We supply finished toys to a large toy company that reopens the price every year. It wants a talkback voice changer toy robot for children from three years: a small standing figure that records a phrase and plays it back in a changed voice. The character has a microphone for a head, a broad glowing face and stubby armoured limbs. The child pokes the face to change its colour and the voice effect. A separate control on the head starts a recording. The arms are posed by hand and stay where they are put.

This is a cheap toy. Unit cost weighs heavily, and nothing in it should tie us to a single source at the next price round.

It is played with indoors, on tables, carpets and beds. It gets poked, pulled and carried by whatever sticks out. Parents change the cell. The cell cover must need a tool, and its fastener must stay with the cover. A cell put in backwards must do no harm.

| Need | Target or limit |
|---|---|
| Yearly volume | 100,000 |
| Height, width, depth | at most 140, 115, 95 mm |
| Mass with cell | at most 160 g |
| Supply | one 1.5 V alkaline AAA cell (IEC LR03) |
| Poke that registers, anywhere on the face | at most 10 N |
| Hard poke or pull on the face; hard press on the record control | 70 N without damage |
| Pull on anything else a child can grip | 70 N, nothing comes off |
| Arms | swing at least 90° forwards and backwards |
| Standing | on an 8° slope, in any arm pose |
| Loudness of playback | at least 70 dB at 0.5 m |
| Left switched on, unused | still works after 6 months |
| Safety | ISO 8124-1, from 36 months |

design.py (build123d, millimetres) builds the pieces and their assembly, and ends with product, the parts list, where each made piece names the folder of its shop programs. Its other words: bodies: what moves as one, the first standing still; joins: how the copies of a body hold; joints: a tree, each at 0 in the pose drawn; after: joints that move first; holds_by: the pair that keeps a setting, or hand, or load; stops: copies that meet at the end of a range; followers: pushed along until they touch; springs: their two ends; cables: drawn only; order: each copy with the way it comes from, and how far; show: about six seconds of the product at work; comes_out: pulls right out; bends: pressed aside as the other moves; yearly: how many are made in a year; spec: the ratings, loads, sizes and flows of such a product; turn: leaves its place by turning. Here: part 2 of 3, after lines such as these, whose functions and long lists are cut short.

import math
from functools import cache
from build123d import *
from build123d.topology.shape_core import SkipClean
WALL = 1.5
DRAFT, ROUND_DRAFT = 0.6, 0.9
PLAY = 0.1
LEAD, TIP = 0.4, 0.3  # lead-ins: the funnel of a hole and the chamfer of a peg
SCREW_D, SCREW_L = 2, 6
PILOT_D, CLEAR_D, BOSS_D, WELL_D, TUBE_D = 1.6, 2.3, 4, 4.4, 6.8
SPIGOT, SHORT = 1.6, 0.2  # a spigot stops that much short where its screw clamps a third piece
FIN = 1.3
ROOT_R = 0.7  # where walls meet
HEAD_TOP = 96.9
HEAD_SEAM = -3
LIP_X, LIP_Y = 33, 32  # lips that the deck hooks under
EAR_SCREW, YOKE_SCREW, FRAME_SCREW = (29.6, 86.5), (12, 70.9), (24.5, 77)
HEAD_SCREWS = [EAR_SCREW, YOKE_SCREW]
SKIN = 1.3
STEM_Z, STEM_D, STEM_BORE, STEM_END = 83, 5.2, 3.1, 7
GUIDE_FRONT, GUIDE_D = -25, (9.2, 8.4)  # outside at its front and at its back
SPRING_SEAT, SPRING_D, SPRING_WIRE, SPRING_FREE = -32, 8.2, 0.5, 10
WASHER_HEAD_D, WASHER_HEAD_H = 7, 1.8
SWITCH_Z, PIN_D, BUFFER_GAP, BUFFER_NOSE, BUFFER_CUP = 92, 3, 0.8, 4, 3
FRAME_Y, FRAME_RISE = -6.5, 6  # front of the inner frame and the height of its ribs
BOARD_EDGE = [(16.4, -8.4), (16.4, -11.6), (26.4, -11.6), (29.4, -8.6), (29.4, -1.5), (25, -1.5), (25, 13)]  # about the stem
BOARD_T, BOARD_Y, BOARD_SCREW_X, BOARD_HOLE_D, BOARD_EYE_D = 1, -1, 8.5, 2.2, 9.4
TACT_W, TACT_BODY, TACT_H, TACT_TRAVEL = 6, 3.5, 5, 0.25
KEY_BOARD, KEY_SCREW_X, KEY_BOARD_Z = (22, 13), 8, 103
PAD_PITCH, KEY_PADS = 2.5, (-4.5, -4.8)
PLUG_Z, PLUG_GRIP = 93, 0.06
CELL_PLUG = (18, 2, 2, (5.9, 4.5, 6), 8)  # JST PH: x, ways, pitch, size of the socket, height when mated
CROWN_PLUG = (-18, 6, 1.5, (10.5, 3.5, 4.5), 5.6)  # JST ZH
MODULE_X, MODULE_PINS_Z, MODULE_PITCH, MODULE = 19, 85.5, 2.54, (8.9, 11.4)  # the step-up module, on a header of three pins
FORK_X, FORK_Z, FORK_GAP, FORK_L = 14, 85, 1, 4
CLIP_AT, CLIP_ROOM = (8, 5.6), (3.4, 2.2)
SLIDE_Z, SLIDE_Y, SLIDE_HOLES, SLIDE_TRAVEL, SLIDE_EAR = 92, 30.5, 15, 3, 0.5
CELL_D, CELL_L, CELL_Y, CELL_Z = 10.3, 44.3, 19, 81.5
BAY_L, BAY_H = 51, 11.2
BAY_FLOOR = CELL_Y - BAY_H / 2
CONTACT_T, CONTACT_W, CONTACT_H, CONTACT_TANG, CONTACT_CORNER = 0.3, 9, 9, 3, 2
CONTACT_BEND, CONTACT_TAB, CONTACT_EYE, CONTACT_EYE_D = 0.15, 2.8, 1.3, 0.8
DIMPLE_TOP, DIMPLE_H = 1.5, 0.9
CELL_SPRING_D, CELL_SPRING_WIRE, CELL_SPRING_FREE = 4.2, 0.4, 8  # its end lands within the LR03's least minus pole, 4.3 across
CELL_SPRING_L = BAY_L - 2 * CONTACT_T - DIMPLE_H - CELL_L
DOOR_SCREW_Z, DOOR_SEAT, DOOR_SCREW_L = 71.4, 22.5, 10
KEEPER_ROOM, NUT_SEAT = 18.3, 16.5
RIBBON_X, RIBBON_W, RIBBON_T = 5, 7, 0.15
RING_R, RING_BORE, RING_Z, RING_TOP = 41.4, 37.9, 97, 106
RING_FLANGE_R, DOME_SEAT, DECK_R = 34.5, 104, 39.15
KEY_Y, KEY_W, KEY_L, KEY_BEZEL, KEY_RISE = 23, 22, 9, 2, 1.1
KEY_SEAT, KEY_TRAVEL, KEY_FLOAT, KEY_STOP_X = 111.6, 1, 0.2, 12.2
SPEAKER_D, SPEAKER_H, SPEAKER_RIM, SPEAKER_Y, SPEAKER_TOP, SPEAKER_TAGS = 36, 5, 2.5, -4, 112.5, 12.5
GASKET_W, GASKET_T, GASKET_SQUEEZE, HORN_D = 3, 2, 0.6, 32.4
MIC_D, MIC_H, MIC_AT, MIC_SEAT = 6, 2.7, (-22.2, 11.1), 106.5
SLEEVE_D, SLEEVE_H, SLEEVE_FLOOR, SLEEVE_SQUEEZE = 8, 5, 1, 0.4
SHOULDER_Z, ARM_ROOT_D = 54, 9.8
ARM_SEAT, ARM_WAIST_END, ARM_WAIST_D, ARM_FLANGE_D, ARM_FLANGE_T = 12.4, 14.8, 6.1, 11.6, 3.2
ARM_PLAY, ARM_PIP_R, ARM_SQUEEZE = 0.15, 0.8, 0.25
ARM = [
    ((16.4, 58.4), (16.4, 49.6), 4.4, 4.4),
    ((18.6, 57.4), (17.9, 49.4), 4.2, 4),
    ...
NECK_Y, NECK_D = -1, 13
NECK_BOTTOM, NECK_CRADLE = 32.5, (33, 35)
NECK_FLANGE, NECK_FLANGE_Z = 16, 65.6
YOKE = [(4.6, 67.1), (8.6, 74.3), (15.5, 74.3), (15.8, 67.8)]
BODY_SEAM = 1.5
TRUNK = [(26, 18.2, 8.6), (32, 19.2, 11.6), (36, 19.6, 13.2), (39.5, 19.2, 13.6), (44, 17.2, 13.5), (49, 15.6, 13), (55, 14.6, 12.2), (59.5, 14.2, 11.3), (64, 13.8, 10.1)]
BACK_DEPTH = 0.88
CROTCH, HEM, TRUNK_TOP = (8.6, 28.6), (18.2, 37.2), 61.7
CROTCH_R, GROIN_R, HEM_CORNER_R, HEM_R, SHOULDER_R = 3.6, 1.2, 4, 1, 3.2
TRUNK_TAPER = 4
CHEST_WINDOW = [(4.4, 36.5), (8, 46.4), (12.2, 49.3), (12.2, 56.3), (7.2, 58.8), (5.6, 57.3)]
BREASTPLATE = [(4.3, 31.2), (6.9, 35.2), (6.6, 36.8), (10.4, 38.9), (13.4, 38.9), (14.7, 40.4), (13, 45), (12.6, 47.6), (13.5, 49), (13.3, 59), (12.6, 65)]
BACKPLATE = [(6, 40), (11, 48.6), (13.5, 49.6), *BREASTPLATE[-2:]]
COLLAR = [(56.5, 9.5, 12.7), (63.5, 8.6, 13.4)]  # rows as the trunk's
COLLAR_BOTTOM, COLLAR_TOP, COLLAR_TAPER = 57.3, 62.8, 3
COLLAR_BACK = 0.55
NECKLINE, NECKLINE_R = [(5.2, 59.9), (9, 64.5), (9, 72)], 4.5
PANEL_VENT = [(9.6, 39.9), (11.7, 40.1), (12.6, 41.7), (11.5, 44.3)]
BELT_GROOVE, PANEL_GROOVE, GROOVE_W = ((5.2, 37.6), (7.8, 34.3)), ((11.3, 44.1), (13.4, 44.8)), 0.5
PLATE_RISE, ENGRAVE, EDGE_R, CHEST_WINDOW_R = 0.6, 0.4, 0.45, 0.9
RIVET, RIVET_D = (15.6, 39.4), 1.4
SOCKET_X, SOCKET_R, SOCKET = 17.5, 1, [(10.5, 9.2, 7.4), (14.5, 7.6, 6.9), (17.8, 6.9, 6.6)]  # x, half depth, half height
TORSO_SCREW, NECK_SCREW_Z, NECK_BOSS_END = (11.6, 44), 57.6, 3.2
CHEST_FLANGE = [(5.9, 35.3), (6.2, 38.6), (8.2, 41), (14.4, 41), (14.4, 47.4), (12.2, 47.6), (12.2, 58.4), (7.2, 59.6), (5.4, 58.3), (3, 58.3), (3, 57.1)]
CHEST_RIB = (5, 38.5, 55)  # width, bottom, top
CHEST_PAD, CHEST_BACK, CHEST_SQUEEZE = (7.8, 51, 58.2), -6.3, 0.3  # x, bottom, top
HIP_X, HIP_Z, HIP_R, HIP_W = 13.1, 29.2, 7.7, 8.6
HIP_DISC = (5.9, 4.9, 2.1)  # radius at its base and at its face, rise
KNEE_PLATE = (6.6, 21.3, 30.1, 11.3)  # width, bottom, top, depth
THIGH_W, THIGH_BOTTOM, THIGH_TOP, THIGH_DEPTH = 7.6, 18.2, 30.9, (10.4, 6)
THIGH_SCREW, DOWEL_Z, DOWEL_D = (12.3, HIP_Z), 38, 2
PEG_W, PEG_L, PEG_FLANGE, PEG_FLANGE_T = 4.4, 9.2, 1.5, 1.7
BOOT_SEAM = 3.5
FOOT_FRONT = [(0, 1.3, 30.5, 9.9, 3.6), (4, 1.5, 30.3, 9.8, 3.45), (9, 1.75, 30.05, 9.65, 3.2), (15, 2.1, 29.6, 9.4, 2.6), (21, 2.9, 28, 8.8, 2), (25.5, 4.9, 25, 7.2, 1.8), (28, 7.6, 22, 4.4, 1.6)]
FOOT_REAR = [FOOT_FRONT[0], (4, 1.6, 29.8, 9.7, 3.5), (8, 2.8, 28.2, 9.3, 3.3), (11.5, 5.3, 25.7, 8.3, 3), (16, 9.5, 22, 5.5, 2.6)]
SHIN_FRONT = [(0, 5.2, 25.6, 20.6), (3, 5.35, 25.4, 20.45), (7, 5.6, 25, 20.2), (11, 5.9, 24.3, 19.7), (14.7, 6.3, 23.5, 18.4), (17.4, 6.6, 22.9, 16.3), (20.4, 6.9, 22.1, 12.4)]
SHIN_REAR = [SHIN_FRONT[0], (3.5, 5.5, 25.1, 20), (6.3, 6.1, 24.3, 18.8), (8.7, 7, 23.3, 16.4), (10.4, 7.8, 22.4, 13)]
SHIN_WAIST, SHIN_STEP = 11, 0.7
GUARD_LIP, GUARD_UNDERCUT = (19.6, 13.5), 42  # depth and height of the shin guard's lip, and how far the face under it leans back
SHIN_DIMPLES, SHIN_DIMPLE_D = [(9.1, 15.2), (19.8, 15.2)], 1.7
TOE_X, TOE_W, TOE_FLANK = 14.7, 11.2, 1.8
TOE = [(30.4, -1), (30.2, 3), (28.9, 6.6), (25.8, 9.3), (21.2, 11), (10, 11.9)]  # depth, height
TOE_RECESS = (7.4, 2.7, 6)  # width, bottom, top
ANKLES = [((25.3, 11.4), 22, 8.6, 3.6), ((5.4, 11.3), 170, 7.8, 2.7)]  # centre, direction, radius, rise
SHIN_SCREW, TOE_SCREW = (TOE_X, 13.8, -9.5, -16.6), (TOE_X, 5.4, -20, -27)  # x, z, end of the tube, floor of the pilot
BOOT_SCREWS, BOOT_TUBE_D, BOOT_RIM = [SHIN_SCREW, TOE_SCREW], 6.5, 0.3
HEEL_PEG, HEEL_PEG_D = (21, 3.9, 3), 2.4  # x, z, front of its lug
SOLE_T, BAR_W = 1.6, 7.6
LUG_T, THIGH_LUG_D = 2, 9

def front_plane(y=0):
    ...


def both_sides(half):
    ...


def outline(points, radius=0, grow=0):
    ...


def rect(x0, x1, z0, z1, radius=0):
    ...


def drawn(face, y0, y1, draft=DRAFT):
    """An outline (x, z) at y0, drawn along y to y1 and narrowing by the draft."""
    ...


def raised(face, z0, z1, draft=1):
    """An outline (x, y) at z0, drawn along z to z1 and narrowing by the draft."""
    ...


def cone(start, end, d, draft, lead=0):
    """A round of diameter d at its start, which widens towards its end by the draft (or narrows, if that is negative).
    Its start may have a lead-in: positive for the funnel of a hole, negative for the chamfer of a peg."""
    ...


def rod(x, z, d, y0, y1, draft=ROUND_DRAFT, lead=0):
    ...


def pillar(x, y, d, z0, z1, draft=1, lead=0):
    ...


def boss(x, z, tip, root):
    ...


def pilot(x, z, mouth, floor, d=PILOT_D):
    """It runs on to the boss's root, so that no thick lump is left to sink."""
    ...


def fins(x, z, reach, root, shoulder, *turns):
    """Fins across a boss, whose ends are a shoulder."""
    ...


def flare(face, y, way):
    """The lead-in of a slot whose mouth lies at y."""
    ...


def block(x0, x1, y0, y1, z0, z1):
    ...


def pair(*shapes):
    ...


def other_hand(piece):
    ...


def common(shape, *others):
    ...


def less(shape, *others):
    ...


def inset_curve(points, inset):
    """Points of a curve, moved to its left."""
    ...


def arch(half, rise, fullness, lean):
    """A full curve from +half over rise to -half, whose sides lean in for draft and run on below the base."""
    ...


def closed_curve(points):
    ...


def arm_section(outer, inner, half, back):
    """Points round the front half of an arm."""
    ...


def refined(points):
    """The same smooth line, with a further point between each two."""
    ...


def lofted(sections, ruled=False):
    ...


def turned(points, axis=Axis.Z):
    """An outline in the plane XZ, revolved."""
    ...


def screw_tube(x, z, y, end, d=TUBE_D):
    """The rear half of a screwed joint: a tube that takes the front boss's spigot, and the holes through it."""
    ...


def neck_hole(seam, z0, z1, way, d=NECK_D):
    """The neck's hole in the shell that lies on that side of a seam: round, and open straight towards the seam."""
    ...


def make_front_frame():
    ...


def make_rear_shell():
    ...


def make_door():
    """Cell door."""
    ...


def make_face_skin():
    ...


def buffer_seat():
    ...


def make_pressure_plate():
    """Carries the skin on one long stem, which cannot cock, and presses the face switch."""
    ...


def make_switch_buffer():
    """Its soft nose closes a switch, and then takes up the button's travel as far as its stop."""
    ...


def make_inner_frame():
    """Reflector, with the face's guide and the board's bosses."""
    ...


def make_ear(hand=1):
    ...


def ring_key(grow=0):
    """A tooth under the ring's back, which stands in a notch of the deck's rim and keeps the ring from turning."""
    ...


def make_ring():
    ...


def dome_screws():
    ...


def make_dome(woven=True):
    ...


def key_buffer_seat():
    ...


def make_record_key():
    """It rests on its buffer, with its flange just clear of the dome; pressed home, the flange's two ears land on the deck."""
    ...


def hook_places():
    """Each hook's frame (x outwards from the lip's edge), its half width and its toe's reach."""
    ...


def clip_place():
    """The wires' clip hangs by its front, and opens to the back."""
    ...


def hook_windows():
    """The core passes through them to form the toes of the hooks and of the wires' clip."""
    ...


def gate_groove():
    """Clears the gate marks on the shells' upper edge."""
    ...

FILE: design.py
def make_deck():
    """Floor of the dome."""
    floor, under, rim = RING_Z + WALL, DOME_SEAT - WALL, DECK_R
    cup, ledge, brim = SPEAKER_D / 2 + PLAY, SPEAKER_TOP - SPEAKER_RIM, SPEAKER_TOP + GASKET_T - GASKET_SQUEEZE - 0.5
    tower, stop, toe = MIC_SEAT + SLEEVE_H - 1, KEY_SEAT - WALL - KEY_TRAVEL, HEAD_TOP - WALL - 0.15
    with BuildPart() as deck:
        add(turned([(0, RING_Z), (rim, RING_Z), (rim - 0.2, under - ROOT_R), (rim - 0.8, under), (rim - 1.6, under), (rim - 1.7, floor), (0, floor)]))
        # A flat keeps its own gate mark off the ring
        add([raised(rect(-10, 10, -rim - 1, 0.7 - rim), under + 1, RING_Z - 1, 1.5), gate_groove()], mode=Mode.SUBTRACT)
        # Notch for the ring's key
        add(ring_key(PLAY), mode=Mode.SUBTRACT)
        # Speaker's cup, with six ribs as its ledge
        add(Pos(0, SPEAKER_Y) * turned([(cup - 0.2, floor), (cup + 1.55, floor), (cup + 1.3, brim), (cup + 0.05 + LEAD, brim), (cup + 0.05, brim - LEAD)]))
        # Microphone's tower and the dome's screw tubes
        add(pillar(*MIC_AT, SLEEVE_D + 2.6, tower, floor))
        add([pillar(x, y, TUBE_D, under, floor) for x, y in dome_screws()])
        fillet(deck.edges().filter_by(GeomType.CIRCLE).filter_by(lambda edge: abs(edge.center().Z - floor) < 0.01), ROOT_R)
        add([Pos(0, SPEAKER_Y) * Rot(0, 0, 60 * k) * raised(rect(cup - 2, cup + 0.6, -WALL / 2, WALL / 2), floor, ledge) for k in range(6)])
        # Key board's bosses, and two ribs that stop the key
        bosses = [(x, KEY_Y) for x in (KEY_SCREW_X, -KEY_SCREW_X)]
        add([pillar(x, y, BOSS_D, KEY_BOARD_Z, floor) for x, y in bosses])
        add(pair(*(raised(rect(KEY_STOP_X - 0.8, KEY_STOP_X + 0.8, SPEAKER_Y + 15.2, end), floor, top) for end, top in ((KEY_Y + 4.5, stop), (LIP_Y - 1.2, DOME_SEAT + 1)))))
        # Hooks with a lead-in, and a clip for the wires
        width, height = CLIP_ROOM
        for place, half, _ in hook_places():
            add(place * raised(rect(-WALL, 0.1, -half, half), RING_Z, toe - WALL))
        add(clip_place() * raised(rect(width / 2 - 0.2, width / 2 + WALL, -2, 2), RING_Z, RING_Z - height - FIN))
        add(hook_windows(), mode=Mode.SUBTRACT)
        for place, half, reach in hook_places():
            hook = raised(rect(-1, reach, -half + 0.2, half - 0.2), toe - LEAD, toe - WALL)
            add([place * hook, place * raised(rect(-1, reach, -half + 0.2, half - 0.2), toe - LEAD, toe, 45)])
        add(clip_place() * raised(rect(-width / 2 - 1.2, width / 2 + 0.5, -1.9, 1.9), RING_Z - height, RING_Z - height - FIN))
        add(clip_place() * raised(rect(-width / 2 - 1.2, -width / 2, -1.9, 1.9), RING_Z - height, RING_Z - 0.8, 5))
        add([pillar(x, y, PILOT_D, KEY_BOARD_Z, RING_Z, 0, LEAD / 2) for x, y in bosses], mode=Mode.SUBTRACT)
        add([pillar(*MIC_AT, SLEEVE_D + 0.1, tower, MIC_SEAT, -1, LEAD), pillar(*MIC_AT, 4, MIC_SEAT - WALL, MIC_SEAT, 3), pillar(*MIC_AT, SLEEVE_D - 0.3, MIC_SEAT - WALL, RING_Z)], mode=Mode.SUBTRACT)
        for x, y in dome_screws():
            add([pillar(x, y, WELL_D, under - WALL, RING_Z), pillar(x, y, CLEAR_D, RING_Z, under, 0)], mode=Mode.SUBTRACT)
        # Ways for the wires; the speaker's also lets it breathe
        add([pillar(0, SPEAKER_Y + SPEAKER_TAGS, 7, RING_Z, floor, 3), pillar(KEY_PADS[0], KEY_Y + KEY_PADS[1], 4.4, RING_Z, floor, 3)], mode=Mode.SUBTRACT)
    return deck.part


def make_speaker_gasket():
    """The dome's collar squeezes it on the speaker's rim."""
    with BuildPart() as gasket:
        with BuildSketch():
            Circle(SPEAKER_D / 2)
            Circle(SPEAKER_D / 2 - GASKET_W, mode=Mode.SUBTRACT)
        extrude(amount=GASKET_T)
    return gasket.part


def make_mic_sleeve():
    with BuildPart() as sleeve:
        add(turned([(2, 0), (SLEEVE_D / 2 - 0.1, 0), (SLEEVE_D / 2 + 0.2, 0.5), (SLEEVE_D / 2 + 0.27, SLEEVE_H), (MIC_D / 2 - 0.15, SLEEVE_H), (MIC_D / 2 - 0.15, SLEEVE_FLOOR), (2, SLEEVE_FLOOR)]))
    return sleeve.part


# Neck and torso

def neck_holes():
    """For the armour's upper boss and the head's two lower ones; all open towards the front."""
    return [rod(0, NECK_SCREW_Z, BOSS_D + 0.15, NECK_D / 2 + 1, -NECK_D / 2 - 1), *pair(rod(*YOKE_SCREW, BOSS_D + 3 * PLAY, yoke_front() - PLAY, yoke_front() + 2, 0, LEAD))]


def yoke_front():
    return HEAD_SEAM - WALL - NECK_Y


def yoke_underside():
    """The room above the flange's and the yoke's underside."""
    (x, z), half = YOKE[-1], NECK_FLANGE / 2
    return drawn(outline(both_sides([(half, NECK_FLANGE_Z), (half + 5 * (x - half), NECK_FLANGE_Z + 5 * (z - NECK_FLANGE_Z)), (50, 100)])), 40, -40, 0)


def neck_width(z):
    return NECK_D - 2 * (NECK_FLANGE_Z - z) * math.tan(math.radians(DRAFT))


def make_neck():
    """Its lower part runs on through the torso as a spine, and the head's two lower screws clamp its yoke."""
    half, top, front = NECK_FLANGE / 2, NECK_FLANGE_Z + WALL, yoke_front()
    grow = (YOKE_SCREW[1] - WALL - NECK_FLANGE_Z) * math.tan(math.radians(DRAFT))
    with BuildPart() as neck:
        add(raised(rect(-half, half, -half, half, 1.5), NECK_FLANGE_Z, top))
        chamfer(neck.edges().group_by(Axis.Z)[-1], TIP)
        add(pillar(0, 0, NECK_D, NECK_FLANGE_Z, NECK_BOTTOM, -DRAFT))
        plate = raised(rect(0, 20, front - grow, front + WALL + grow), NECK_FLANGE_Z, 80, DRAFT)
        profile = drawn(outline([(YOKE[0][0], NECK_FLANGE_Z), *YOKE, (half, NECK_FLANGE_Z)], 0.8), 10, -10, 0)
        gusset = raised(rect(half - 1.7, half - 0.4, front - 2.6, front + 0.5), top - 1, YOKE_SCREW[1] - 1)
        add(pair(common(plate, profile), gusset))
        add([pillar(0, 0, NECK_D - 2 * WALL, top, NECK_BOTTOM, -DRAFT), *neck_holes()], mode=Mode.SUBTRACT)
    return neck.part


@cache
def trunk(inset=0, depth=1):
    return lofted([closed_curve([(x, -d, z) for x, d in arch(half - inset, deep * depth - inset, 3, 0.04)]) for z, half, deep in TRUNK])


@cache
def trunk_limits(inset=0):
    """The torso's outline from the front: crotch, hem and shoulder line."""
    groin, (x, z) = CROTCH[0], HEM
    with BuildSketch() as limits:
        add(outline(both_sides([CROTCH, (groin, z), HEM, (x + 6, z + 6), (x + 6, TRUNK_TOP)]), grow=-inset))
        corners = limits.vertices().filter_by(lambda v: abs(v.X) < x + 1)
        fillet([v for v in corners if v.Y < z - 2], CROTCH_R - inset)
        fillet([v for v in corners if v.Y > z - 2 and abs(v.X) < groin + 1], GROIN_R + inset)
        fillet([v for v in corners if abs(v.X) > groin + 1], HEM_CORNER_R - inset)
    return drawn(limits.face(), 0, -16, TRUNK_TAPER)


def main_skin(part):
    return part.faces().filter_by(GeomType.BSPLINE).sort_by(SortBy.AREA)[-1]


def skin_rim(part):
    """Its edges, but for those on the seam."""
    return main_skin(part).edges().filter_by(lambda edge: edge.center().Y < -PLAY)


@cache
def torso(inset=0, depth=1):
    """One half, with round shoulders and a soft hem."""
    with BuildPart() as body:
        add(common(trunk(inset, depth), trunk_limits(inset)))
        fillet(skin_rim(body).sort_by(Axis.Z)[-1], SHOULDER_R - inset)
        if inset == 0:
            fillet(skin_rim(body).filter_by(lambda edge: edge.center().Z < SHOULDER_Z), HEM_R)
    return body.part


def neckline(lower=0):
    """The scoop in front of the neck, which deepens towards the front."""
    return Pos(0, 0, -lower) * drawn(outline(both_sides(NECKLINE), NECKLINE_R), -15, 1, COLLAR_TAPER)


def collar(front):
    depth = 1 if front else COLLAR_BACK
    with BuildPart() as band:
        add(lofted([closed_curve([(x, -d, z) for x, d in arch(half, deep * depth, 2.6, 0.04)]) for z, half, deep in COLLAR]))
        add(drawn(rect(-15, 15, COLLAR_BOTTOM, COLLAR_TOP), 0, -16, COLLAR_TAPER), mode=Mode.INTERSECT)
        if front:
            add(neckline(), mode=Mode.SUBTRACT)
        fillet(skin_rim(band), EDGE_R)
    return band.part


def armour_plate(front):
    """The raised plate that runs up over the shoulders, with round edges."""
    with BuildPart() as plate:
        add(common(torso(-PLATE_RISE, 1 if front else BACK_DEPTH), drawn(outline(both_sides(BREASTPLATE if front else BACKPLATE), 1), 0, -16, 1)))
        skin = plate.faces().filter_by(lambda face: face.geom_type == GeomType.BSPLINE or face.normal_at().Z > 0.99)
        edges = [edge for face in skin for edge in face.edges() if edge.center().Y < -PLAY]
        fillet([edge for edge in edges if edges.count(edge) == 1], EDGE_R)
        if front:
            add(chest_window(), mode=Mode.SUBTRACT)
            fillet(main_skin(plate).inner_wires()[0].edges(), EDGE_R)
    return plate.part


def socket():
    """The ring round a shoulder."""
    rings = [Face(Wire(Edge.make_ellipse(deep, high, Plane((x, 0, SHOULDER_Z), x_dir=(0, 1, 0), z_dir=(1, 0, 0))))) for x, deep, high in SOCKET]
    with BuildPart() as ring:
        add(common(lofted(rings), drawn(rect(0, SOCKET_X, 40, 70), 0, -12, 1.5)))
        fillet(ring.faces().sort_by(Axis.X)[-1].edges().filter_by(GeomType.LINE, reverse=True), SOCKET_R)
    return ring.part

def peg_top():
    """Height of the armour's floor over a hip, at the seam."""
    return HEM[1] + WALL


def shoulder_round(x0, x1, d):
    return cone((x0, 0, SHOULDER_Z), (x1, 0, SHOULDER_Z), d, 0)


def armour_notches():
    """The bores for the arms' waists, and the slots for the thighs' pegs."""
    bore = shoulder_round(ARM_SEAT - 1, SOCKET_X, ARM_WAIST_D + 2 * ARM_PLAY).fuse(shoulder_round(ARM_WAIST_END, SOCKET_X + 1, ARM_ROOT_D + 2 * ARM_PLAY))
    slot = rect(HIP_X - PEG_W / 2 - PLAY, HIP_X + PEG_W / 2 + PLAY, 36, peg_top() + 1)
    return pair(bore, drawn(slot, 1, -PEG_L / 2 - PLAY, 1), flare(slot, 0, -1))


def neck_seat(z0, z1, way):
    """The neck's hole in the half that lies on that side of the seam. The front half has no play: the neck's screw presses the post into it."""
    return Pos(0, -BODY_SEAM) * neck_hole(BODY_SEAM, z0, z1, way, neck_width((z0 + z1) / 2) - (2 * PLAY if way < 0 else 0))


def neck_cradle(way):
    """The rib that holds the foot of the neck."""
    low, high = NECK_CRADLE
    return less(drawn(rect(-9, 9, low, high), 14 * way, 0), neck_seat(low - 1, high + 1, way))


def armour_shell(front, ribs, holes):
    """Its hollow spares the arms' seats and these ribs."""
    depth = 1 if front else BACK_DEPTH
    with BuildPart() as shell:
        add([torso(0, depth), *pair(socket())])
        if front:
            add(chest_window(-2), mode=Mode.SUBTRACT)
        add(armour_plate(front))
        if front:
            add(neckline(2 * PLAY), mode=Mode.SUBTRACT)
        add(collar(front))
        seat = drawn(rect(ARM_SEAT - 0.06, SOCKET_X, SHOULDER_Z - ARM_FLANGE_D / 2 - 0.4, 70), -12.5, 0)
        pockets = pair(shoulder_round(ARM_SEAT - ARM_FLANGE_T, ARM_SEAT, ARM_FLANGE_D + 2 * ARM_PLAY))
        add(less(torso(WALL, depth), *pair(seat), *ribs).fuse(*armour_notches(), *pockets, *holes), mode=Mode.SUBTRACT)
    return shell.part


def chest_window(draft=DRAFT):
    return drawn(outline(both_sides(CHEST_WINDOW), CHEST_WINDOW_R), -16, -3, draft)


def window_shadow():
    """What the chest's window leaves open in front of the neck's cross boss."""
    return block(-4, 4, -16, NECK_Y - BODY_SEAM - NECK_D / 2, 50, CHEST_WINDOW[-1][1] - 0.05)


def make_front_armour():
    x, z = TORSO_SCREW
    lower = boss(x, z, SPIGOT, -16)
    with BuildPart() as armour:
        add(armour_shell(True, [neckline(SKIN), neck_cradle(-1), *pair(lower)], [neck_seat(58, 64, -1)]))
        # Vents and split lines in the side panels, a slot and two grooves in the belt, and two rivets
        with BuildSketch(mode=Mode.PRIVATE) as panel:
            add(outline(PANEL_VENT, 0.3))
            for start, end in (BELT_GROOVE, PANEL_GROOVE):
                SlotArc(Edge.make_line(start, end), GROOVE_W)
        marks = [*pair(*(drawn(face, -16, -4, 0) for face in panel.faces())), drawn(rect(-3.2, 3.2, 33.6, 34.6, 0.4), -16, -4, 0)]
        rivets = pair(less(rod(*RIVET, RIVET_D, -16, -4, 0), trunk(ENGRAVE)))
        add([*(less(mark, trunk(ENGRAVE - PLATE_RISE)) for mark in marks), *rivets], mode=Mode.SUBTRACT)
        # Screw bosses; the lower ones pass through the chest's sleeves, the upper one through the neck
        tip = NECK_BOSS_END + SPIGOT - SHORT
        add([*pair(common(lower, block(0, 20, 0, 2, 40, 48))), less(boss(0, NECK_SCREW_Z, tip, -11.2), window_shadow())])
        add([*pair(pilot(x, z, SPIGOT, -9)), pilot(0, NECK_SCREW_Z, tip, -7.9)], mode=Mode.SUBTRACT)
    return armour.part


def make_rear_armour():
    """Its back is."""
    inside, (x, bottom, top) = torso(WALL / 2, BACK_DEPTH).mirror(Plane.XZ), CHEST_PAD
    side, side_holes = screw_tube(*TORSO_SCREW, 0, 16)
    upper, upper_holes = screw_tube(0, NECK_SCREW_Z, NECK_BOSS_END, 16)
    post = pillar(0, NECK_Y - BODY_SEAM, NECK_D - 0.06, NECK_FLANGE_Z, NECK_BOTTOM, -DRAFT)
    blade = drawn(rect(x - FIN / 2, x + FIN / 2, bottom, top), 12, CHEST_BACK - CHEST_SQUEEZE)
    with BuildPart() as armour:
        add(armour_shell(False, [rib.mirror(Plane.XZ) for rib in (*pair(side, blade), neck_cradle(1))], [neck_seat(58, 64, 1).mirror(Plane.XZ)]).mirror(Plane.XZ))
        # The upper tube ends in a saddle that presses on the neck; two blades back the chest
        add([less(common(upper, inside), post), *pair(common(blade, block(0, 10, -8, 0, 50, 59)))])
        add([*pair(*side_holes), *upper_holes], mode=Mode.SUBTRACT)
    return armour.part


def make_chest():
    (width, bottom, top), (x, low, high) = CHEST_RIB, CHEST_PAD
    lining = torso(WALL + 0.02).fuse(block(-16, 16, -1, 1, 40, 48))
    with BuildPart() as chest:
        add(common(drawn(outline(both_sides(CHEST_WINDOW), CHEST_WINDOW_R, -0.2), -16, CHEST_BACK, 0), trunk(ENGRAVE - PLATE_RISE)))
        # Flange behind the armour
        add(common(drawn(outline(both_sides(CHEST_FLANGE), 0.4), -16, CHEST_BACK, 0), lining))
        # A rib bears on the neck, the rear armour presses two pads, and two sleeves are clamped on the screws' bosses
        rib = drawn(rect(-width / 2, width / 2, bottom, top, 1), -16, NECK_Y - BODY_SEAM - neck_width(top) / 2, 1)
        pads = pair(drawn(rect(x - 1.3, x + 1.3, low, high, 0.5), -12, CHEST_BACK, 1))
        add(less(trunk(WALL + SKIN), rib, *pads), mode=Mode.SUBTRACT)
        sleeve = rod(*TORSO_SCREW, TUBE_D - 0.2, CHEST_SQUEEZE, -14, 0)
        add(pair(common(sleeve, lining)))
        add(pair(rod(*TORSO_SCREW, BOSS_D + 2 * PLAY, CHEST_SQUEEZE, -14)), mode=Mode.SUBTRACT)
    return chest.part


def make_arm(hand=1):
    lines = [refined(refined(line)) for line in zip(*(arm_section(*row) for row in ARM))]
    front = Face.make_surface_from_array_of_points(lines, 0.02, min_deg=3)
    skin = Shell([front, front.mirror(Plane.XZ)])
    ends = Wire.combine([edge for edge in skin.edges() if edge.center().Y ** 2 > 0.01])
    with BuildPart() as arm:
        add(Solid(Shell([*skin.faces(), *(Face(end) for end in ends)])))
        add(shoulder_round(ARM_WAIST_END + ARM_PLAY, SOCKET_X, ARM_ROOT_D))
        # Waist and flange run free; three pips rub in the bore, and keep the pose
        seat = ARM_SEAT - ARM_PLAY
        add([shoulder_round(seat, SOCKET_X - 2, ARM_WAIST_D), shoulder_round(seat - ARM_FLANGE_T, seat, ARM_FLANGE_D)])
        with Locations(Plane(((ARM_SEAT + ARM_WAIST_END) / 2, 0, SHOULDER_Z), x_dir=(0, 1, 0), z_dir=(1, 0, 0))):
            with PolarLocations(ARM_WAIST_D / 2 + ARM_PLAY + ARM_SQUEEZE - ARM_PIP_R, 3):
                Sphere(ARM_PIP_R, rotation=(0, 0, 180))
        if hand < 0:
            mirror(about=Plane.YZ, mode=Mode.REPLACE)
    return arm.part


# Thighs and boots: each half is drawn towards -y from the seam

def inset_rows(rows, inset):
    """Rows of a boot, that much further in and ending that much sooner."""
    inner, outer, top = (inset_curve([(row[0], row[k]) for row in rows], way * inset) for k, way in ((1, 1), (2, -1), (3, -1)))
    end = rows[-1][0] - inset

    def at(curve, d):
        (d0, v0), (d1, v1) = next(((a, b) for a, b in zip(curve, curve[1:]) if b[0] >= d), curve[-2:])
        return v0 + (v1 - v0) * (d - d0) / (d1 - d0)

    depths = [-1] + [row[0] * end / rows[-1][0] for row in rows[1:]]
    return [(d, at(inner, d), at(outer, d), at(top, d), *row[4:]) for d, row in zip(depths, rows)]


def foot(rows, inset):
    """A low vault on an upright band."""
    sections = []
    for d, x0, x1, top, band in inset_rows(rows, inset):
        band -= 0.3 * inset
        with BuildSketch(front_plane(-d)) as section:
            with BuildLine():
                Polyline((x0, band), (x0, -3), (x1, -3), (x1, band))
                ThreePointArc((x1, band), ((x0 + x1) / 2, top), (x0, band))
            make_face()
        sections.append(section.sketch.face())
    return lofted(sections)


def under_guard(inset):
    """What is cut away beneath the shin guard's lip, so that it overhangs the toe cap."""
    (depth, height), lean = GUARD_LIP, math.radians(GUARD_UNDERCUT)
    plane = Plane((-10, -depth, height), x_dir=(1, 0, 0), z_dir=(0, -math.cos(lean), -math.sin(lean))).offset(-inset)
    return plane * block(0, 50, -30, 10, 0, 20)


def shin(rows, inset):
    sections = []
    for d, x0, x1, top in inset_rows(rows, inset):
        heights = (3, (3 + top) / 2, top)
        inner = [(x0 + 0.14 * (z - SHIN_WAIST) + 0.013 * (z - SHIN_WAIST) ** 2, z) for z in heights]
        outer = [(x1 - 0.25 * (z - SHIN_WAIST) - 0.017 * (z - SHIN_WAIST) ** 2, z) for z in heights]
        with BuildSketch(front_plane(-d)) as section:
            with BuildLine():
                Line(inner[0], outer[0])
                ThreePointArc(*outer)
                Line(outer[-1], inner[-1])
                ThreePointArc(*inner[::-1])
            make_face()
            fillet(section.vertices().group_by(Axis.Y)[-1], 1)
        sections.append(section.sketch.face())
    return lofted(sections)


def toe_cap(inset):
    sections = []
    for way, reach, drop in ((-1, TOE_FLANK, 2.2), (-1, 0, 0), (1, 0, 0), (1, TOE_FLANK, 2.2)):
        half = TOE_W / 2 + reach - inset * (1 if reach else 0.4)
        points = [(TOE_X + way * (half + 0.03 * (TOE[2][0] - d)), -d, z) for d, z in inset_curve(TOE, inset + drop)]
        heel = (*points[-1][:2], points[0][2])
        sections.append(Face(Wire([Edge.make_spline([Vector(p) for p in points]), Edge.make_line(points[-1], heel), Edge.make_line(heel, points[0])])))
    return lofted(sections, ruled=True)


def ankle(centre, direction, radius, rise, inset):
    plane = Plane((centre[0], 0, centre[1]), x_dir=(0, 1, 0), z_dir=(math.cos(math.radians(direction)), 0, math.sin(math.radians(direction))))
    radius, rise = radius - inset, rise - inset
    with BuildPart() as boss:
        with BuildSketch(Plane.XZ) as section:
            with BuildLine():
                Spline((0, rise), (0.7 * radius, 0.7 * rise), (radius, -0.4), tangents=((1, 0), (0, -1)))
                Polyline((radius, -0.4), (radius - 0.6, -5.5), (0, -5.5), (0, rise))
            make_face()
        revolve(axis=Axis.Z)
    return plane * boss.part


def hip(inset):
    (base, face, rise), x0, x1, r = HIP_DISC, HIP_X - HIP_W / 2 + inset, HIP_X + HIP_W / 2 - inset, HIP_R - inset
    with BuildPart() as barrel:
        with BuildSketch(Plane.XY.offset(HIP_Z)) as section:
            Polygon((x0, 0), (x1 + rise + 0.3, 0), (x1 + rise, face - inset), (x1, base - inset), (x1 - 0.2, r), (x0 + 0.4, r), align=None)
            fillet(section.vertices().group_by(Axis.Y)[-1], 1 - inset / 3)
            fillet([v for v in section.vertices() if abs(v.Y - face + inset) < 0.01], 0.5)
        revolve(axis=Axis((0, 0, HIP_Z), (1, 0, 0)))
    return barrel.part


def thigh_block(front, inset):
    half = THIGH_W / 2 - inset
    return drawn(rect(HIP_X - half, HIP_X + half, THIGH_BOTTOM + inset, THIGH_TOP - inset, 0.7), 1, inset - THIGH_DEPTH[not front], 1)


@cache
def thigh_room(front, inset):
    return thigh_block(front, inset).fuse(hip(inset))


def thigh_half(front):
    with BuildPart() as thigh:
        add(thigh_room(front, 0))
        if front:
            width, bottom, top, depth = KNEE_PLATE
            plate = drawn(rect(HIP_X - width / 2, HIP_X + width / 2, bottom, top, 0.6), -5, -depth, 1.5)
            add(plate.fillet(0.35, plate.edges().group_by(Axis.Y)[0]))
        # Shoulder, peg and flange that the armour's floor passes between
        root, floor = HIP_Z + HIP_R - 3, peg_top() + 0.02
        add(drawn(rect(HIP_X - PEG_W / 2 - 1, HIP_X + PEG_W / 2 + 1, root, peg_top() - WALL - 0.05), 0, -PEG_L / 2, 1))
        add(drawn(rect(HIP_X - PEG_W / 2, HIP_X + PEG_W / 2, root + 1, floor + 1), 0, 0.05 - PEG_L / 2, 1))
        reach = PEG_L / 2 + PEG_FLANGE
        ends = ((0, PEG_FLANGE, 0, 0), (-reach, 0.7, reach * math.tan(math.radians(TRUNK_TAPER)), 0.08))
        add(lofted([front_plane(y) * rect(HIP_X - PEG_W / 2 - out, HIP_X + PEG_W / 2 + out, floor + up, floor + PEG_FLANGE_T - down) for y, out, up, down in ends], ruled=True))
        add([thigh_room(front, WALL), block(0, 30, 0, 10, 0, 50)], mode=Mode.SUBTRACT)
    return thigh.part


def thigh_eye():
    x, z, end, _ = SHIN_SCREW
    return rod(x, z, BOOT_TUBE_D + 0.45, 0, end + BOOT_SEAM - BODY_SEAM - SHORT, -ROUND_DRAFT, TIP)


@cache
def make_thigh_front(hand=1):
    if hand < 0:
        return other_hand(make_thigh_front())
    (x, z, end, _), shift = SHIN_SCREW, BOOT_SEAM - BODY_SEAM
    with BuildPart() as thigh:
        add(thigh_half(True))
        # Lug that slides on the boot's tube and is clamped by its screw
        lug = Pos(x, z) * outline([(-3.6, 0), (2, 0), (2, THIGH_BOTTOM + 0.9 - z), (-3.6, THIGH_BOTTOM + 0.9 - z)])
        add([drawn(lug, 0, end + shift - SHORT), rod(x, z, THIGH_LUG_D, 0, end + shift - SHORT, -ROUND_DRAFT)])
        add(thigh_eye(), mode=Mode.SUBTRACT)
        # Screw boss, and a dowel that clocks the two halves
        add(common(boss(*THIGH_SCREW, SPIGOT, -THIGH_DEPTH[0]), thigh_room(True, WALL / 3).fuse(block(0, 30, -1, 2, 25, 33))))
        add(rod(HIP_X, DOWEL_Z, DOWEL_D, DOWEL_D, 0, lead=-TIP))
        add(pilot(*THIGH_SCREW, SPIGOT, WALL - THIGH_DEPTH[0]), mode=Mode.SUBTRACT)
    return thigh.part


@cache
def make_thigh_back(hand=1):
    if hand < 0:
        return other_hand(make_thigh_back())
    tube, holes = screw_tube(*THIGH_SCREW, 0, HIP_R)
    with BuildPart() as thigh:
        add(thigh_half(False).mirror(Plane.XZ))
        add(common(tube, thigh_room(False, WALL / 2).mirror(Plane.XZ)))
        add([*holes, rod(HIP_X, DOWEL_Z, DOWEL_D + 1.5 * PLAY, 0, PEG_L / 2 - WALL, -ROUND_DRAFT, LEAD / 2)], mode=Mode.SUBTRACT)
    return thigh.part


@cache
def boot_room(front, inset):
    with BuildPart() as room:
        add(foot(FOOT_FRONT if front else FOOT_REAR, inset))
        add(less(shin(SHIN_FRONT, inset + SHIN_STEP), under_guard(inset)) if front else shin(SHIN_REAR, inset + SHIN_STEP))
        add([ankle(*row, inset) for row in ANKLES])
        if front:
            add(toe_cap(inset))
    return room.part


def boot_limits():
    """Seam and lower rim; the rim rises by the draft, and the boot stands on its sole."""
    return drawn(rect(-5, 40, BOOT_RIM, 50), 0, -34)


def bar_notch():
    """Open to the seam, so that the sole slides in."""
    return drawn(rect(-1, 5, -1, SOLE_T + 0.3), 1, -BAR_W - 0.4)


def thigh_slot(front):
    reach = THIGH_DEPTH[0] + BOOT_SEAM - BODY_SEAM if front else THIGH_DEPTH[1] + BODY_SEAM - BOOT_SEAM
    return drawn(rect(HIP_X - THIGH_W / 2 - 0.2, HIP_X + THIGH_W / 2 + 0.2, THIGH_BOTTOM - WALL, 26), 1, -reach - PLAY, 0.8)


def boot_half(front):
    rows = SHIN_FRONT if front else SHIN_REAR
    with BuildPart() as boot:
        add(boot_room(front, 0))
        add(less(common(shin(rows, 0), drawn(rect(-5, 40, SHIN_WAIST - 0.8, 40), 1, -24, 4)), under_guard(0)))
        if front:
            width, bottom, top = TOE_RECESS
            recess = outline([(TOE_X - width / 2 + 0.5, bottom), (TOE_X + width / 2 - 0.5, bottom), (TOE_X + width / 2, top), (TOE_X - width / 2, top)], 0.8)
            add(less(drawn(recess, -32, -24, 1), toe_cap(0.6)), mode=Mode.SUBTRACT)
            add([less(rod(x, z, SHIN_DIMPLE_D, -22, -14, -1), shin(rows, 0.6)) for x, z in SHIN_DIMPLES], mode=Mode.SUBTRACT)
        add(boot_limits(), mode=Mode.INTERSECT)
        add(boot_room(front, WALL), mode=Mode.SUBTRACT)
        add([thigh_slot(front), *([bar_notch()] if front else [])], mode=Mode.SUBTRACT)
    return boot.part


@cache
def make_boot_front(hand=1):
    if hand < 0:
        return other_hand(make_boot_front())
    inside = boot_room(True, 2 * WALL / 3)
    with BuildPart() as boot:
        add(boot_half(True))
        # Short bosses, cored to their roots; their fins clamp the thigh's lug and the sole's
        for (x, z, end, floor), shoulder in ((SHIN_SCREW, SHORT), (TOE_SCREW, LUG_T)):
            tip = end + SPIGOT - SHORT
            add([common(shape, inside) for shape in (boss(x, z, tip, -33), *fins(x, z, THIGH_LUG_D / 2, -33, end - shoulder, 0))])
            add(pilot(x, z, tip, floor), mode=Mode.SUBTRACT)
    return boot.part


@cache
def make_boot_back(hand=1):
    if hand < 0:
        return other_hand(make_boot_back())
    inside = boot_room(False, WALL / 2).mirror(Plane.XZ).fuse(block(5, 25, -30, 0, 0, 20))
    heel = FOOT_REAR[-1][0]
    tubes = [screw_tube(x, z, end, heel + 0.5, BOOT_TUBE_D) for x, z, end, _ in BOOT_SCREWS]
    x, z, lug = HEEL_PEG
    with BuildPart() as boot:
        add(boot_half(False).mirror(Plane.XZ))
        # Long tubes reach to the front half's bosses; fins seat the thigh's lug, and a peg holds the sole's heel
        for shape in (*(tube for tube, _ in tubes), *fins(*SHIN_SCREW[:2], THIGH_LUG_D / 2 + 0.2, 14, BODY_SEAM - BOOT_SEAM, 0), rod(x, z, HEEL_PEG_D, lug - LEAD, heel - 0.5, lead=-LEAD)):
            add(common(shape, inside))
        for _, holes in tubes:
            add(holes, mode=Mode.SUBTRACT)
    return boot.part


def sole_lugs():
    """Each lug's hole (x, z, diameter) and its front: the toe's is clamped by the boot's screw, the heel's sits on a peg."""
    x, z, end, _ = TOE_SCREW
    return [(x, z, BOSS_D + 3 * PLAY, end - LUG_T), (*HEEL_PEG[:2], HEEL_PEG_D + 2 * PLAY, HEEL_PEG[2])]


def sole_holes():
    return [rod(x, z, d, y + LUG_T + PLAY, y - 1, 0, TIP) for x, z, d, y in sole_lugs()]


def make_sole():
    """Both soles and the bar between them."""
    gap = WALL + 0.6
    front, rear = inset_rows(FOOT_FRONT, gap)[1:], inset_rows(FOOT_REAR, gap)[1:]
    rows = [(-d, *row) for d, *row in front[::-1]] + rear
    with BuildPart() as sole:
        with BuildSketch():
            with BuildLine():
                outer = Spline(*((x1, y) for y, _, x1, *_ in rows))
                inner = Spline(*((x0, y) for y, x0, *_ in rows))
                Line(outer @ 0, inner @ 0)
                Line(outer @ 1, inner @ 1)
            make_face()
            add(rect(TOE_X - TOE_W / 2 + 1, TOE_X + TOE_W / 2 - 1, gap - TOE[1][0], -18, 0.8))
        extrude(amount=SOLE_T)
        for x, z, d, y in sole_lugs():
            grow, reach = (z - SOLE_T) * math.tan(math.radians(DRAFT)), d / 2 + 1.1
            lug = raised(rect(x - reach, x + reach, y - grow, y + LUG_T + grow), SOLE_T, z + reach, DRAFT)
            add(lug.fillet(d / 2, lug.edges().filter_by(Axis.Y).group_by(Axis.Z)[-1]))
        add(sole_holes(), mode=Mode.SUBTRACT)
        mirror(about=Plane.YZ)
        add(raised(rect(-4.8, 4.8, -BAR_W - 0.2, -0.2), 0, SOLE_T, 2))
    return sole.part



def main_board_outline():
    with BuildSketch() as board:
        add(outline(both_sides(BOARD_EDGE), 1))
        Circle(BOARD_EYE_D / 2, mode=Mode.SUBTRACT)
    return board.face()


def key_board_outline():
    width, depth = KEY_BOARD
    return rect(-width / 2, width / 2, -depth / 2, depth / 2, 1)


def bare_board(face, screw_x, screw_y):
    with BuildPart() as board:
        with BuildSketch():
            add(face)
            with Locations((screw_x, screw_y), (-screw_x, screw_y)):
                Circle(BOARD_HOLE_D / 2, mode=Mode.SUBTRACT)
        extrude(amount=BOARD_T)
    return board.part


def make_main_board():
    return bare_board(main_board_outline(), BOARD_SCREW_X, SWITCH_Z - STEM_Z)


def make_key_board():
    return bare_board(key_board_outline(), KEY_SCREW_X, 0)


def contact_outline(tang):
    """From the bay's floor: the plate stands along +x, and its tang goes through the floor."""
    half = [(-tang, CONTACT_TANG / 2 - 0.05), (0, CONTACT_TANG / 2 - 0.05), (0, CONTACT_W / 2), (CONTACT_H, CONTACT_W / 2)]
    return [*half, *((x, -y) for x, y in reversed(half))]


def contact_plate(tang):
    """Its dimple is the ramp and the seat for the cell's pip, and at the other end centres the spring."""
    dimple = Pos(CELL_Y - BAY_FLOOR, 0) * Solid.make_cone(DIMPLE_TOP / 2 + DIMPLE_H, DIMPLE_TOP / 2, DIMPLE_H)
    with BuildPart() as plate:
        with BuildSketch() as flat:
            add(outline(contact_outline(tang)))
            fillet(flat.vertices().group_by(Axis.X)[-1], CONTACT_CORNER)
        extrude(amount=CONTACT_T)
        add(Pos(0, 0, CONTACT_T) * dimple)
        add(dimple, mode=Mode.SUBTRACT)
    return plate.part


def make_contact():
    """Its tang is bent down on the floor's back, and has an eye for the wire."""
    with BuildPart() as contact:
        add(contact_plate(WALL - CONTACT_BEND))
        revolve(contact.faces().sort_by(Axis.X)[0], Axis((CONTACT_BEND - WALL, 0, -CONTACT_BEND), (0, -1, 0)), 90)
        extrude(contact.faces().filter_by(Plane.XY).sort_by(Axis.Z)[0], CONTACT_TAB, dir=(0, 0, -1))
        with Locations(Plane.YZ.shift_origin((0, 0, -CONTACT_BEND - CONTACT_EYE))):
            Hole(CONTACT_EYE_D / 2)
    return contact.part


def coil(outer, wire, length):
    with BuildPart() as spring:
        with BuildSketch():
            Circle(outer / 2)
            Circle(outer / 2 - wire, mode=Mode.SUBTRACT)
        extrude(amount=length)
    return spring.part


def make_face_spring():
    return coil(SPRING_D, SPRING_WIRE, GUIDE_FRONT - SPRING_SEAT)


def make_cell_spring():
    return coil(CELL_SPRING_D, CELL_SPRING_WIRE, CELL_SPRING_L)


# Bought parts

def make_screw():
    return turned([(0, -SCREW_L), (0.2, -SCREW_L), (SCREW_D / 2, 1.6 - SCREW_L), (SCREW_D / 2, 0), (1.9, 0), (1.9, 0.96), (1.3, 1.66), (0, 1.66)])


def make_face_screw():
    r = WASHER_HEAD_D / 2
    return turned([(0, -SCREW_L), (0.2, -SCREW_L), (SCREW_D / 2, 1.6 - SCREW_L), (SCREW_D / 2, 0), (r, 0), (r, 0.5), (1.8, 0.5), (1.8, 1.2), (1.2, WASHER_HEAD_H), (0, WASHER_HEAD_H)])


def make_door_screw():
    return turned([(0, -DOOR_SCREW_L), (0.75, -DOOR_SCREW_L), (1, 0.25 - DOOR_SCREW_L), (1, 0), (2, 0), (2, 0.7), (1.2, 1.6), (0, 1.6)])


def make_screw_keeper():
    """As it sits, stretched into the screw's thread."""
    with BuildPart() as keeper:
        Torus(1.35, 0.45)
    return keeper.part


def make_ribbon():
    """Glued to the bay's roof, it passes round the cell. Its tail lies looped behind the door, and reaches 20 out of the bay."""
    def wall(y, way):
        return y, CELL_Z + way * (BAY_H / 2 + (y - BAY_FLOOR) * math.tan(math.radians(DRAFT)) - RIBBON_T / 2)

    behind = CELL_Y + CELL_D / 2 + 1
    with BuildPart() as ribbon:
        with BuildSketch(Plane.YZ.offset(RIBBON_X)):
            with BuildLine():
                glued = Line(wall(behind, 1), wall(CELL_Y, 1))
                sling = TangentArc(glued @ 1, wall(CELL_Y, -1), tangent=glued % 1)
                FilletPolyline(sling @ 1, wall(behind, -1), (behind, CELL_Z + 3), (behind + 7.5, CELL_Z + 3), (behind + 7.5, CELL_Z - 3), (behind + 1.5, CELL_Z - 3), radius=1)
                offset(amount=RIBBON_T / 2, kind=Kind.INTERSECTION)
            make_face()
        extrude(amount=RIBBON_W)
    return ribbon.part


def make_nut():
    with BuildPart() as nut:
        with BuildSketch():
            RegularPolygon(2, 6, major_radius=False)
            Circle(1, mode=Mode.SUBTRACT)
        extrude(amount=1.6)
    return nut.part


def make_cell():
    r = CELL_D / 2
    return turned([(0, 0), (r - 0.4, 0), (r, 0.5), (r, CELL_L - 1.7), (r - 0.4, CELL_L - 1.2), (1.85, CELL_L - 1.2), (1.85, CELL_L), (0, CELL_L)])


def make_speaker():
    r = SPEAKER_D / 2
    with BuildPart() as speaker:
        add(turned([(0, -SPEAKER_H), (9, -SPEAKER_H), (9, -SPEAKER_RIM), (r, -SPEAKER_RIM), (r, 0), (r - GASKET_W, 0), (7, -1.6), (0, -0.8)]))
        with Locations((0, SPEAKER_TAGS, -SPEAKER_RIM - 0.4)):
            Box(6, 3, 0.8)
    return speaker.part


def make_microphone():
    return turned([(0, 0), (MIC_D / 2, 0), (MIC_D / 2, MIC_H), (0, MIC_H)])


def make_tact_switch():
    with BuildPart() as switch:
        Box(TACT_W, TACT_W, TACT_BODY, align=(Align.CENTER, Align.CENTER, Align.MIN))
        add(pillar(0, 0, 3.6, TACT_BODY - 1 - TACT_TRAVEL, TACT_BODY, 0), mode=Mode.SUBTRACT)
    return switch.part


def make_tact_plunger():
    return turned([(0, TACT_BODY - 1), (1.75, TACT_BODY - 1), (1.75, TACT_H), (0, TACT_H)])


def make_slide_switch():
    with BuildPart() as switch:
        Box(SLIDE_HOLES + 4.6, 5.7, SLIDE_EAR, align=(Align.CENTER, Align.CENTER, Align.MAX))
        Box(10.6, 5.7, 5, align=(Align.CENTER, Align.CENTER, Align.MAX))
        with Locations((0, 0, -6.5)), GridLocations(SLIDE_TRAVEL, 0, 3, 1):
            Box(0.5, 1.6, 3)
        add([block(-SLIDE_TRAVEL, SLIDE_TRAVEL, -1.55, 1.55, -2, 0), *pair(pillar(SLIDE_HOLES / 2, 0, BOARD_HOLE_D, -1, 0, 0))], mode=Mode.SUBTRACT)
    return switch.part


def make_slide_knob():
    with BuildPart() as knob:
        add(block(0, SLIDE_TRAVEL, -1.5, 1.5, -2, 9))
    return knob.part


def make_step_up():
    """It lies on its header's spacer, with its coil and its chip on top."""
    (width, length), spacer = MODULE, MODULE_PITCH
    with BuildPart() as module:
        Box(3 * spacer, spacer, spacer, align=(Align.CENTER, Align.CENTER, Align.MIN))
        add(block(-width / 2, width / 2, -spacer / 2, length - spacer / 2, spacer, spacer + BOARD_T))
        with Locations((0, 0, spacer + BOARD_T)):
            with GridLocations(spacer, 0, 3, 1):
                Box(0.64, 0.64, 1, align=(Align.CENTER, Align.CENTER, Align.MIN))
            for y, side, height in ((3.4, 3, 0.9), (7.6, 4, 1.8)):
                with Locations((0, y)):
                    Box(side, side, height, align=(Align.CENTER, Align.CENTER, Align.MIN))
    return module.part

def plug_body(kind, grip=0):
    """The part of a plug that enters its socket, with its key."""
    width, depth, height = kind[3]
    half = (width + grip) / 2 - 0.5
    return block(-half, half, 0.5 - depth / 2, depth / 2 - 0.5, 1.2, height).fuse(block(-0.5, 0.5, 0, depth / 2, 1.2, height))


def make_socket(kind):
    with BuildPart() as socket:
        Box(*kind[3], align=(Align.CENTER, Align.CENTER, Align.MIN))
        add(plug_body(kind), mode=Mode.SUBTRACT)
    return socket.part


def make_plug(kind):
    (width, depth, height), mated = kind[3:]
    with BuildPart() as plug:
        add([plug_body(kind, PLUG_GRIP), block(-width / 2, width / 2, -depth / 2, depth / 2, height, mated)])
    return plug.part


def mirrored(places):
    return [(hand * x, *rest) for x, *rest in places for hand in (1, -1)]


def from_behind(x, y, z):
    """The place of a part whose own z looks along +y."""
    return Location(Plane((x, y, z), x_dir=(1, 0, 0), z_dir=(0, 1, 0)))


def from_ahead(x, y, z):
    return Location(Plane((x, y, z), x_dir=(1, 0, 0), z_dir=(0, -1, 0)))


if __name__ == "__main__":
    body, boots = Pos(0, BODY_SEAM), Pos(0, BOOT_SEAM)
    screw, contact, tact, plunger, buffer = make_screw(), make_contact(), make_tact_switch(), make_tact_plunger(), make_switch_buffer()
    seat = SPIGOT + WALL
    board_top, key_top = from_ahead(0, BOARD_Y, SWITCH_Z), Pos(0, KEY_Y, KEY_BOARD_Z + BOARD_T)
    cell_plug, crown_plug = (from_behind(kind[0], BOARD_Y + BOARD_T, PLUG_Z) for kind in (CELL_PLUG, CROWN_PLUG))
    slide = from_behind(0, SLIDE_Y, SLIDE_Z)
    along_x = Rot(0, 90, 0)
    assembly = Compound(children=[
        Location() * make_rear_shell(),  # Rear shell
        Location() * make_front_frame(),  # Front frame
        Location() * make_face_skin(),  # Face skin
        Location() * make_pressure_plate(),  # Pressure plate
        *[place * buffer for place in (from_behind(0, buffer_seat(), SWITCH_Z), Pos(0, KEY_Y, key_buffer_seat()) * Rot(180, 0, 0))],  # Switch buffer
        Location() * make_inner_frame(),  # Inner frame
        from_behind(0, SPRING_SEAT, STEM_Z) * make_face_spring(),  # Face spring
        Location() * make_ear(),  # Left ear
        Location() * make_ear(-1),  # Right ear
        Location() * make_door(),  # Cell door
        Location() * make_ring(),  # Head ring
        Location() * make_dome(),  # Dome
        Location() * make_record_key(),  # Record key
        Location() * make_deck(),  # Deck
        Pos(0, SPEAKER_Y, SPEAKER_TOP) * make_speaker(),  # Speaker
        Pos(0, SPEAKER_Y, SPEAKER_TOP) * make_speaker_gasket(),  # Speaker gasket
        Pos(*MIC_AT, MIC_SEAT) * make_mic_sleeve(),  # Microphone sleeve
        Pos(*MIC_AT, MIC_SEAT + SLEEVE_FLOOR) * make_microphone(),  # Microphone
        from_ahead(0, BOARD_Y + BOARD_T, STEM_Z) * make_main_board(),  # Main board
        from_behind(MODULE_X, BOARD_Y + BOARD_T, MODULE_PINS_Z) * make_step_up(),  # Step-up module
        cell_plug * make_socket(CELL_PLUG),  # Cell socket
        cell_plug * make_plug(CELL_PLUG),  # Cell plug
        crown_plug * make_socket(CROWN_PLUG),  # Crown socket
        crown_plug * make_plug(CROWN_PLUG),  # Crown plug
        Pos(0, KEY_Y, KEY_BOARD_Z) * make_key_board(),  # Key board
        *[place * tact for place in (board_top, key_top)],  # Tact switch
        *[place * plunger for place in (board_top, key_top)],  # Tact plunger
        slide * make_slide_switch(),  # Power switch
        slide * make_slide_knob(),  # Power slider
        *[Location(Plane((x, BAY_FLOOR, CELL_Z), x_dir=(0, 1, 0), z_dir=(-x, 0, 0))) * contact for x in (BAY_L / 2, -BAY_L / 2)],  # Cell contact
        Pos(CONTACT_T - BAY_L / 2, CELL_Y, CELL_Z) * along_x * make_cell_spring(),  # Cell spring
        Pos(CONTACT_T + CELL_SPRING_L - BAY_L / 2, CELL_Y, CELL_Z) * along_x * make_cell(),  # Cell
        Location() * make_ribbon(),  # Cell ribbon
        from_ahead(0, NUT_SEAT, DOOR_SCREW_Z) * make_nut(),  # Door nut
        from_behind(0, DOOR_SEAT + WALL, DOOR_SCREW_Z) * make_door_screw(),  # Door screw
        from_behind(0, KEEPER_ROOM + 0.7, DOOR_SCREW_Z) * make_screw_keeper(),  # Screw keeper
        Pos(0, NECK_Y) * make_neck(),  # Neck post
        body * make_front_armour(),  # Front armour
        body * make_rear_armour(),  # Rear armour
        body * make_chest(),  # Chest
        body * make_arm(),  # Left arm
        body * make_arm(-1),  # Right arm
        body * make_thigh_front(),  # Left thigh front
        body * make_thigh_front(-1),  # Right thigh front
        body * make_thigh_back(),  # Left thigh back
        body * make_thigh_back(-1),  # Right thigh back
        boots * make_boot_front(),  # Left boot front
        boots * make_boot_front(-1),  # Right boot front
        boots * make_boot_back(),  # Left boot back
        boots * make_boot_back(-1),  # Right boot back
        boots * make_sole(),  # Sole
        *[from_behind(x, HEAD_SEAM + seat, z) * screw for x, z in mirrored(HEAD_SCREWS)],  # Head screw
        from_behind(0, STEM_END, STEM_Z) * make_face_screw(),  # Face screw
        *[from_behind(x, FRAME_Y + WALL, z) * screw for x, z in mirrored([FRAME_SCREW])],  # Frame screw
        *[from_behind(x, BOARD_Y + BOARD_T, SWITCH_Z) * screw for x in (BOARD_SCREW_X, -BOARD_SCREW_X)],  # Board screw
        *[from_ahead(x, SLIDE_Y - SLIDE_EAR, SLIDE_Z) * screw for x in (SLIDE_HOLES / 2, -SLIDE_HOLES / 2)],  # Switch screw
        *[Pos(x, KEY_Y, KEY_BOARD_Z + BOARD_T) * screw for x in (KEY_SCREW_X, -KEY_SCREW_X)],  # Key board screw
        *[Pos(x, y, DOME_SEAT - 2 * WALL) * Rot(180, 0, 0) * screw for x, y in dome_screws()],  # Dome screw
        *[body * from_behind(x, y + seat, z) * screw for x, z, y in (*mirrored([(*TORSO_SCREW, 0)]), (0, NECK_SCREW_Z, NECK_BOSS_END))],  # Armour screw
        *[body * from_behind(x, seat, z) * screw for x, z in mirrored([THIGH_SCREW])],  # Thigh screw
        *[boots * from_behind(x, end + seat, z) * screw for x, z, end, _ in mirrored(BOOT_SCREWS)],  # Boot screw
    ])


BLACK, PALE = "#16161a plastic", "#b9cdee plastic"
UP, DOWN, AHEAD, BEHIND, RIGHT = [0, 0, 1], [0, 0, -1], [0, -1, 0], [0, 1, 0], [1, 0, 0]
SCREWS = {"Head screw": 4, "Frame screw": 2, "Board screw": 2, "Switch screw": 2, "Key board screw": 2, "Dome screw": 4, "Armour screw": 3, "Thigh screw": 2, "Boot screw": 4}
TACT = "tact switch 6 x 6 x 5, 1.6 N, 12 V 50 mA"
SLIDE = "slide switch SS-12F15, 50 V 0.5 A"


def made(name, material="ABS", finish=BLACK, **more):
    return {name: {"folder": name.lower().replace(" ", "_"), "material": material, "finish": finish, **more}}


def copies(name):
    return [f"{name}-{k + 1}" for k in range(SCREWS[name])]


def put(names, way=None, travel=30):
    return {"put": [name if name[0] == "@" or name[-1].isdigit() else f"{name}-1" for name in names], **({"from": way, "travel": travel} if way else {})}


def plug_pin(kind, number):
    """Where a wire enters a plug; pin 1 is on the right."""
    x, ways, pitch, _, mated = kind
    return [[x + pitch * ((ways + 1) / 2 - number), BOARD_Y + BOARD_T + mated, PLUG_Z], AHEAD]


def wire(colour, *points, d=0.9):
    return {"d": d, "finish": f"{colour} plastic", "through": [["frame", *point] for point in points]}


def from_contact(hand):
    """A lead from a contact's tang, through its fork, and up in front of the cell's bay."""
    front = BAY_FLOOR - WALL
    tang, y, inward = [hand * (BAY_L / 2 + CONTACT_BEND + CONTACT_EYE), front - CONTACT_T, CELL_Z], front - FORK_L / 2, [-hand, 0, 0]
    return [tang, [-hand, -1, 0]], *([[hand * x, y, FORK_Z], inward] for x in (FORK_X + 2, FORK_X - 1.5)), [[hand * (FORK_X - 5.5), y + 0.4, FORK_Z + 3.6], [-hand * 0.4, 0.6, 1]]


def loom(number, colour, *points):
    """A wire of the crown: through the deck's clip, then in one bow over the cell's bay to its plug."""
    (x, y), row, lane = CLIP_AT, (number - 1) // 3, 1 - (number - 1) % 3
    level = RING_Z - CLIP_ROOM[1] + 0.6 + row
    return wire(colour, *points, [[x - 3, y + lane, level], RIGHT], [[x + 1, y + lane, level], RIGHT], [[x + 6.5 - lane, y + 5.5, level], BEHIND],
                [[-4, 20.5 - lane - 2 * row, level - 1.6], [-1, 0, 0]], plug_pin(CROWN_PLUG, number))


def through_deck(x, y, z, way):
    """Down from a terminal, through the deck's floor, and round into this direction."""
    level, bend = RING_Z - 1.3, 3.4
    return [[x, y, z], DOWN], [[x, y, level + bend], DOWN], [[x + bend * way[0], y + bend * way[1], level], way]


def thigh_steps(side, k):
    return {"group": f"{side.lower()} thigh", "steps": [put([f"{side} thigh front"]), put([f"{side} thigh back"], BEHIND, 15), put([f"Thigh screw-{k}"], BEHIND, 15)]}


SWITCH_TAGS, TAGS_Y, PADS_Y = SLIDE_Y - 8, SPEAKER_Y + SPEAKER_TAGS, KEY_Y + KEY_PADS[1]
LEAD_D = 1.1

product = {
    "name": "Talkback voice changer toy robot",
    "yearly": 100000,
    "pieces": {
        **made("Rear shell"), **made("Front frame"), **made("Cell door"), **made("Deck"),
        **made("Inner frame", finish="white plastic"),
        **made("Pressure plate", "PC", "clear"),
        **made("Head ring", finish="#a9adb8 plastic"),
        **made("Dome", finish="#5a544e paint"), **made("Record key", finish="#5a544e plastic"),
        **made("Face skin", "silicone", PALE), **made("Chest", "silicone", PALE),
        **made("Left ear", "silicone", PALE), **made("Right ear", "silicone", PALE),
        **made("Left arm", "silicone", PALE), **made("Right arm", "silicone", PALE),
        **made("Neck post", finish=PALE), **made("Front armour"), **made("Rear armour"),
        **made("Left thigh front"), **made("Right thigh front"), **made("Left thigh back"), **made("Right thigh back"),
        **made("Left boot front"), **made("Right boot front"), **made("Left boot back"), **made("Right boot back"), **made("Sole"),
        **made("Speaker gasket", "foam", "black foam"), **made("Switch buffer", "silicone", "white rubber"),
        **made("Microphone sleeve", "silicone", "black rubber"),
        **made("Face spring", "stainless steel 304", "stainless steel 304"),
        **made("Cell spring", "spring steel", "nickel"),
        **made("Cell contact", "steel DC01", "nickel", set=True),
        **made("Main board", "FR4", "white plastic"), **made("Key board", "FR4", "green plastic"),
        "Speaker": {"bought": "film speaker 36 x 5, 32 ohm 0.5 W", "finish": "zinc steel", "grams": 7},
        "Microphone": {"bought": "electret microphone 6 x 2.7, 2 V 0.5 mA", "finish": "aluminium", "grams": 0.2},
        "Tact switch": {"bought": TACT, "finish": "black plastic", "grams": 0.2},
        "Tact plunger": {"bought": TACT, "finish": "black plastic", "grams": 0.03},
        "Power switch": {"bought": SLIDE, "finish": "zinc steel", "grams": 1},
        "Power slider": {"bought": SLIDE, "finish": "black plastic", "grams": 0.1},
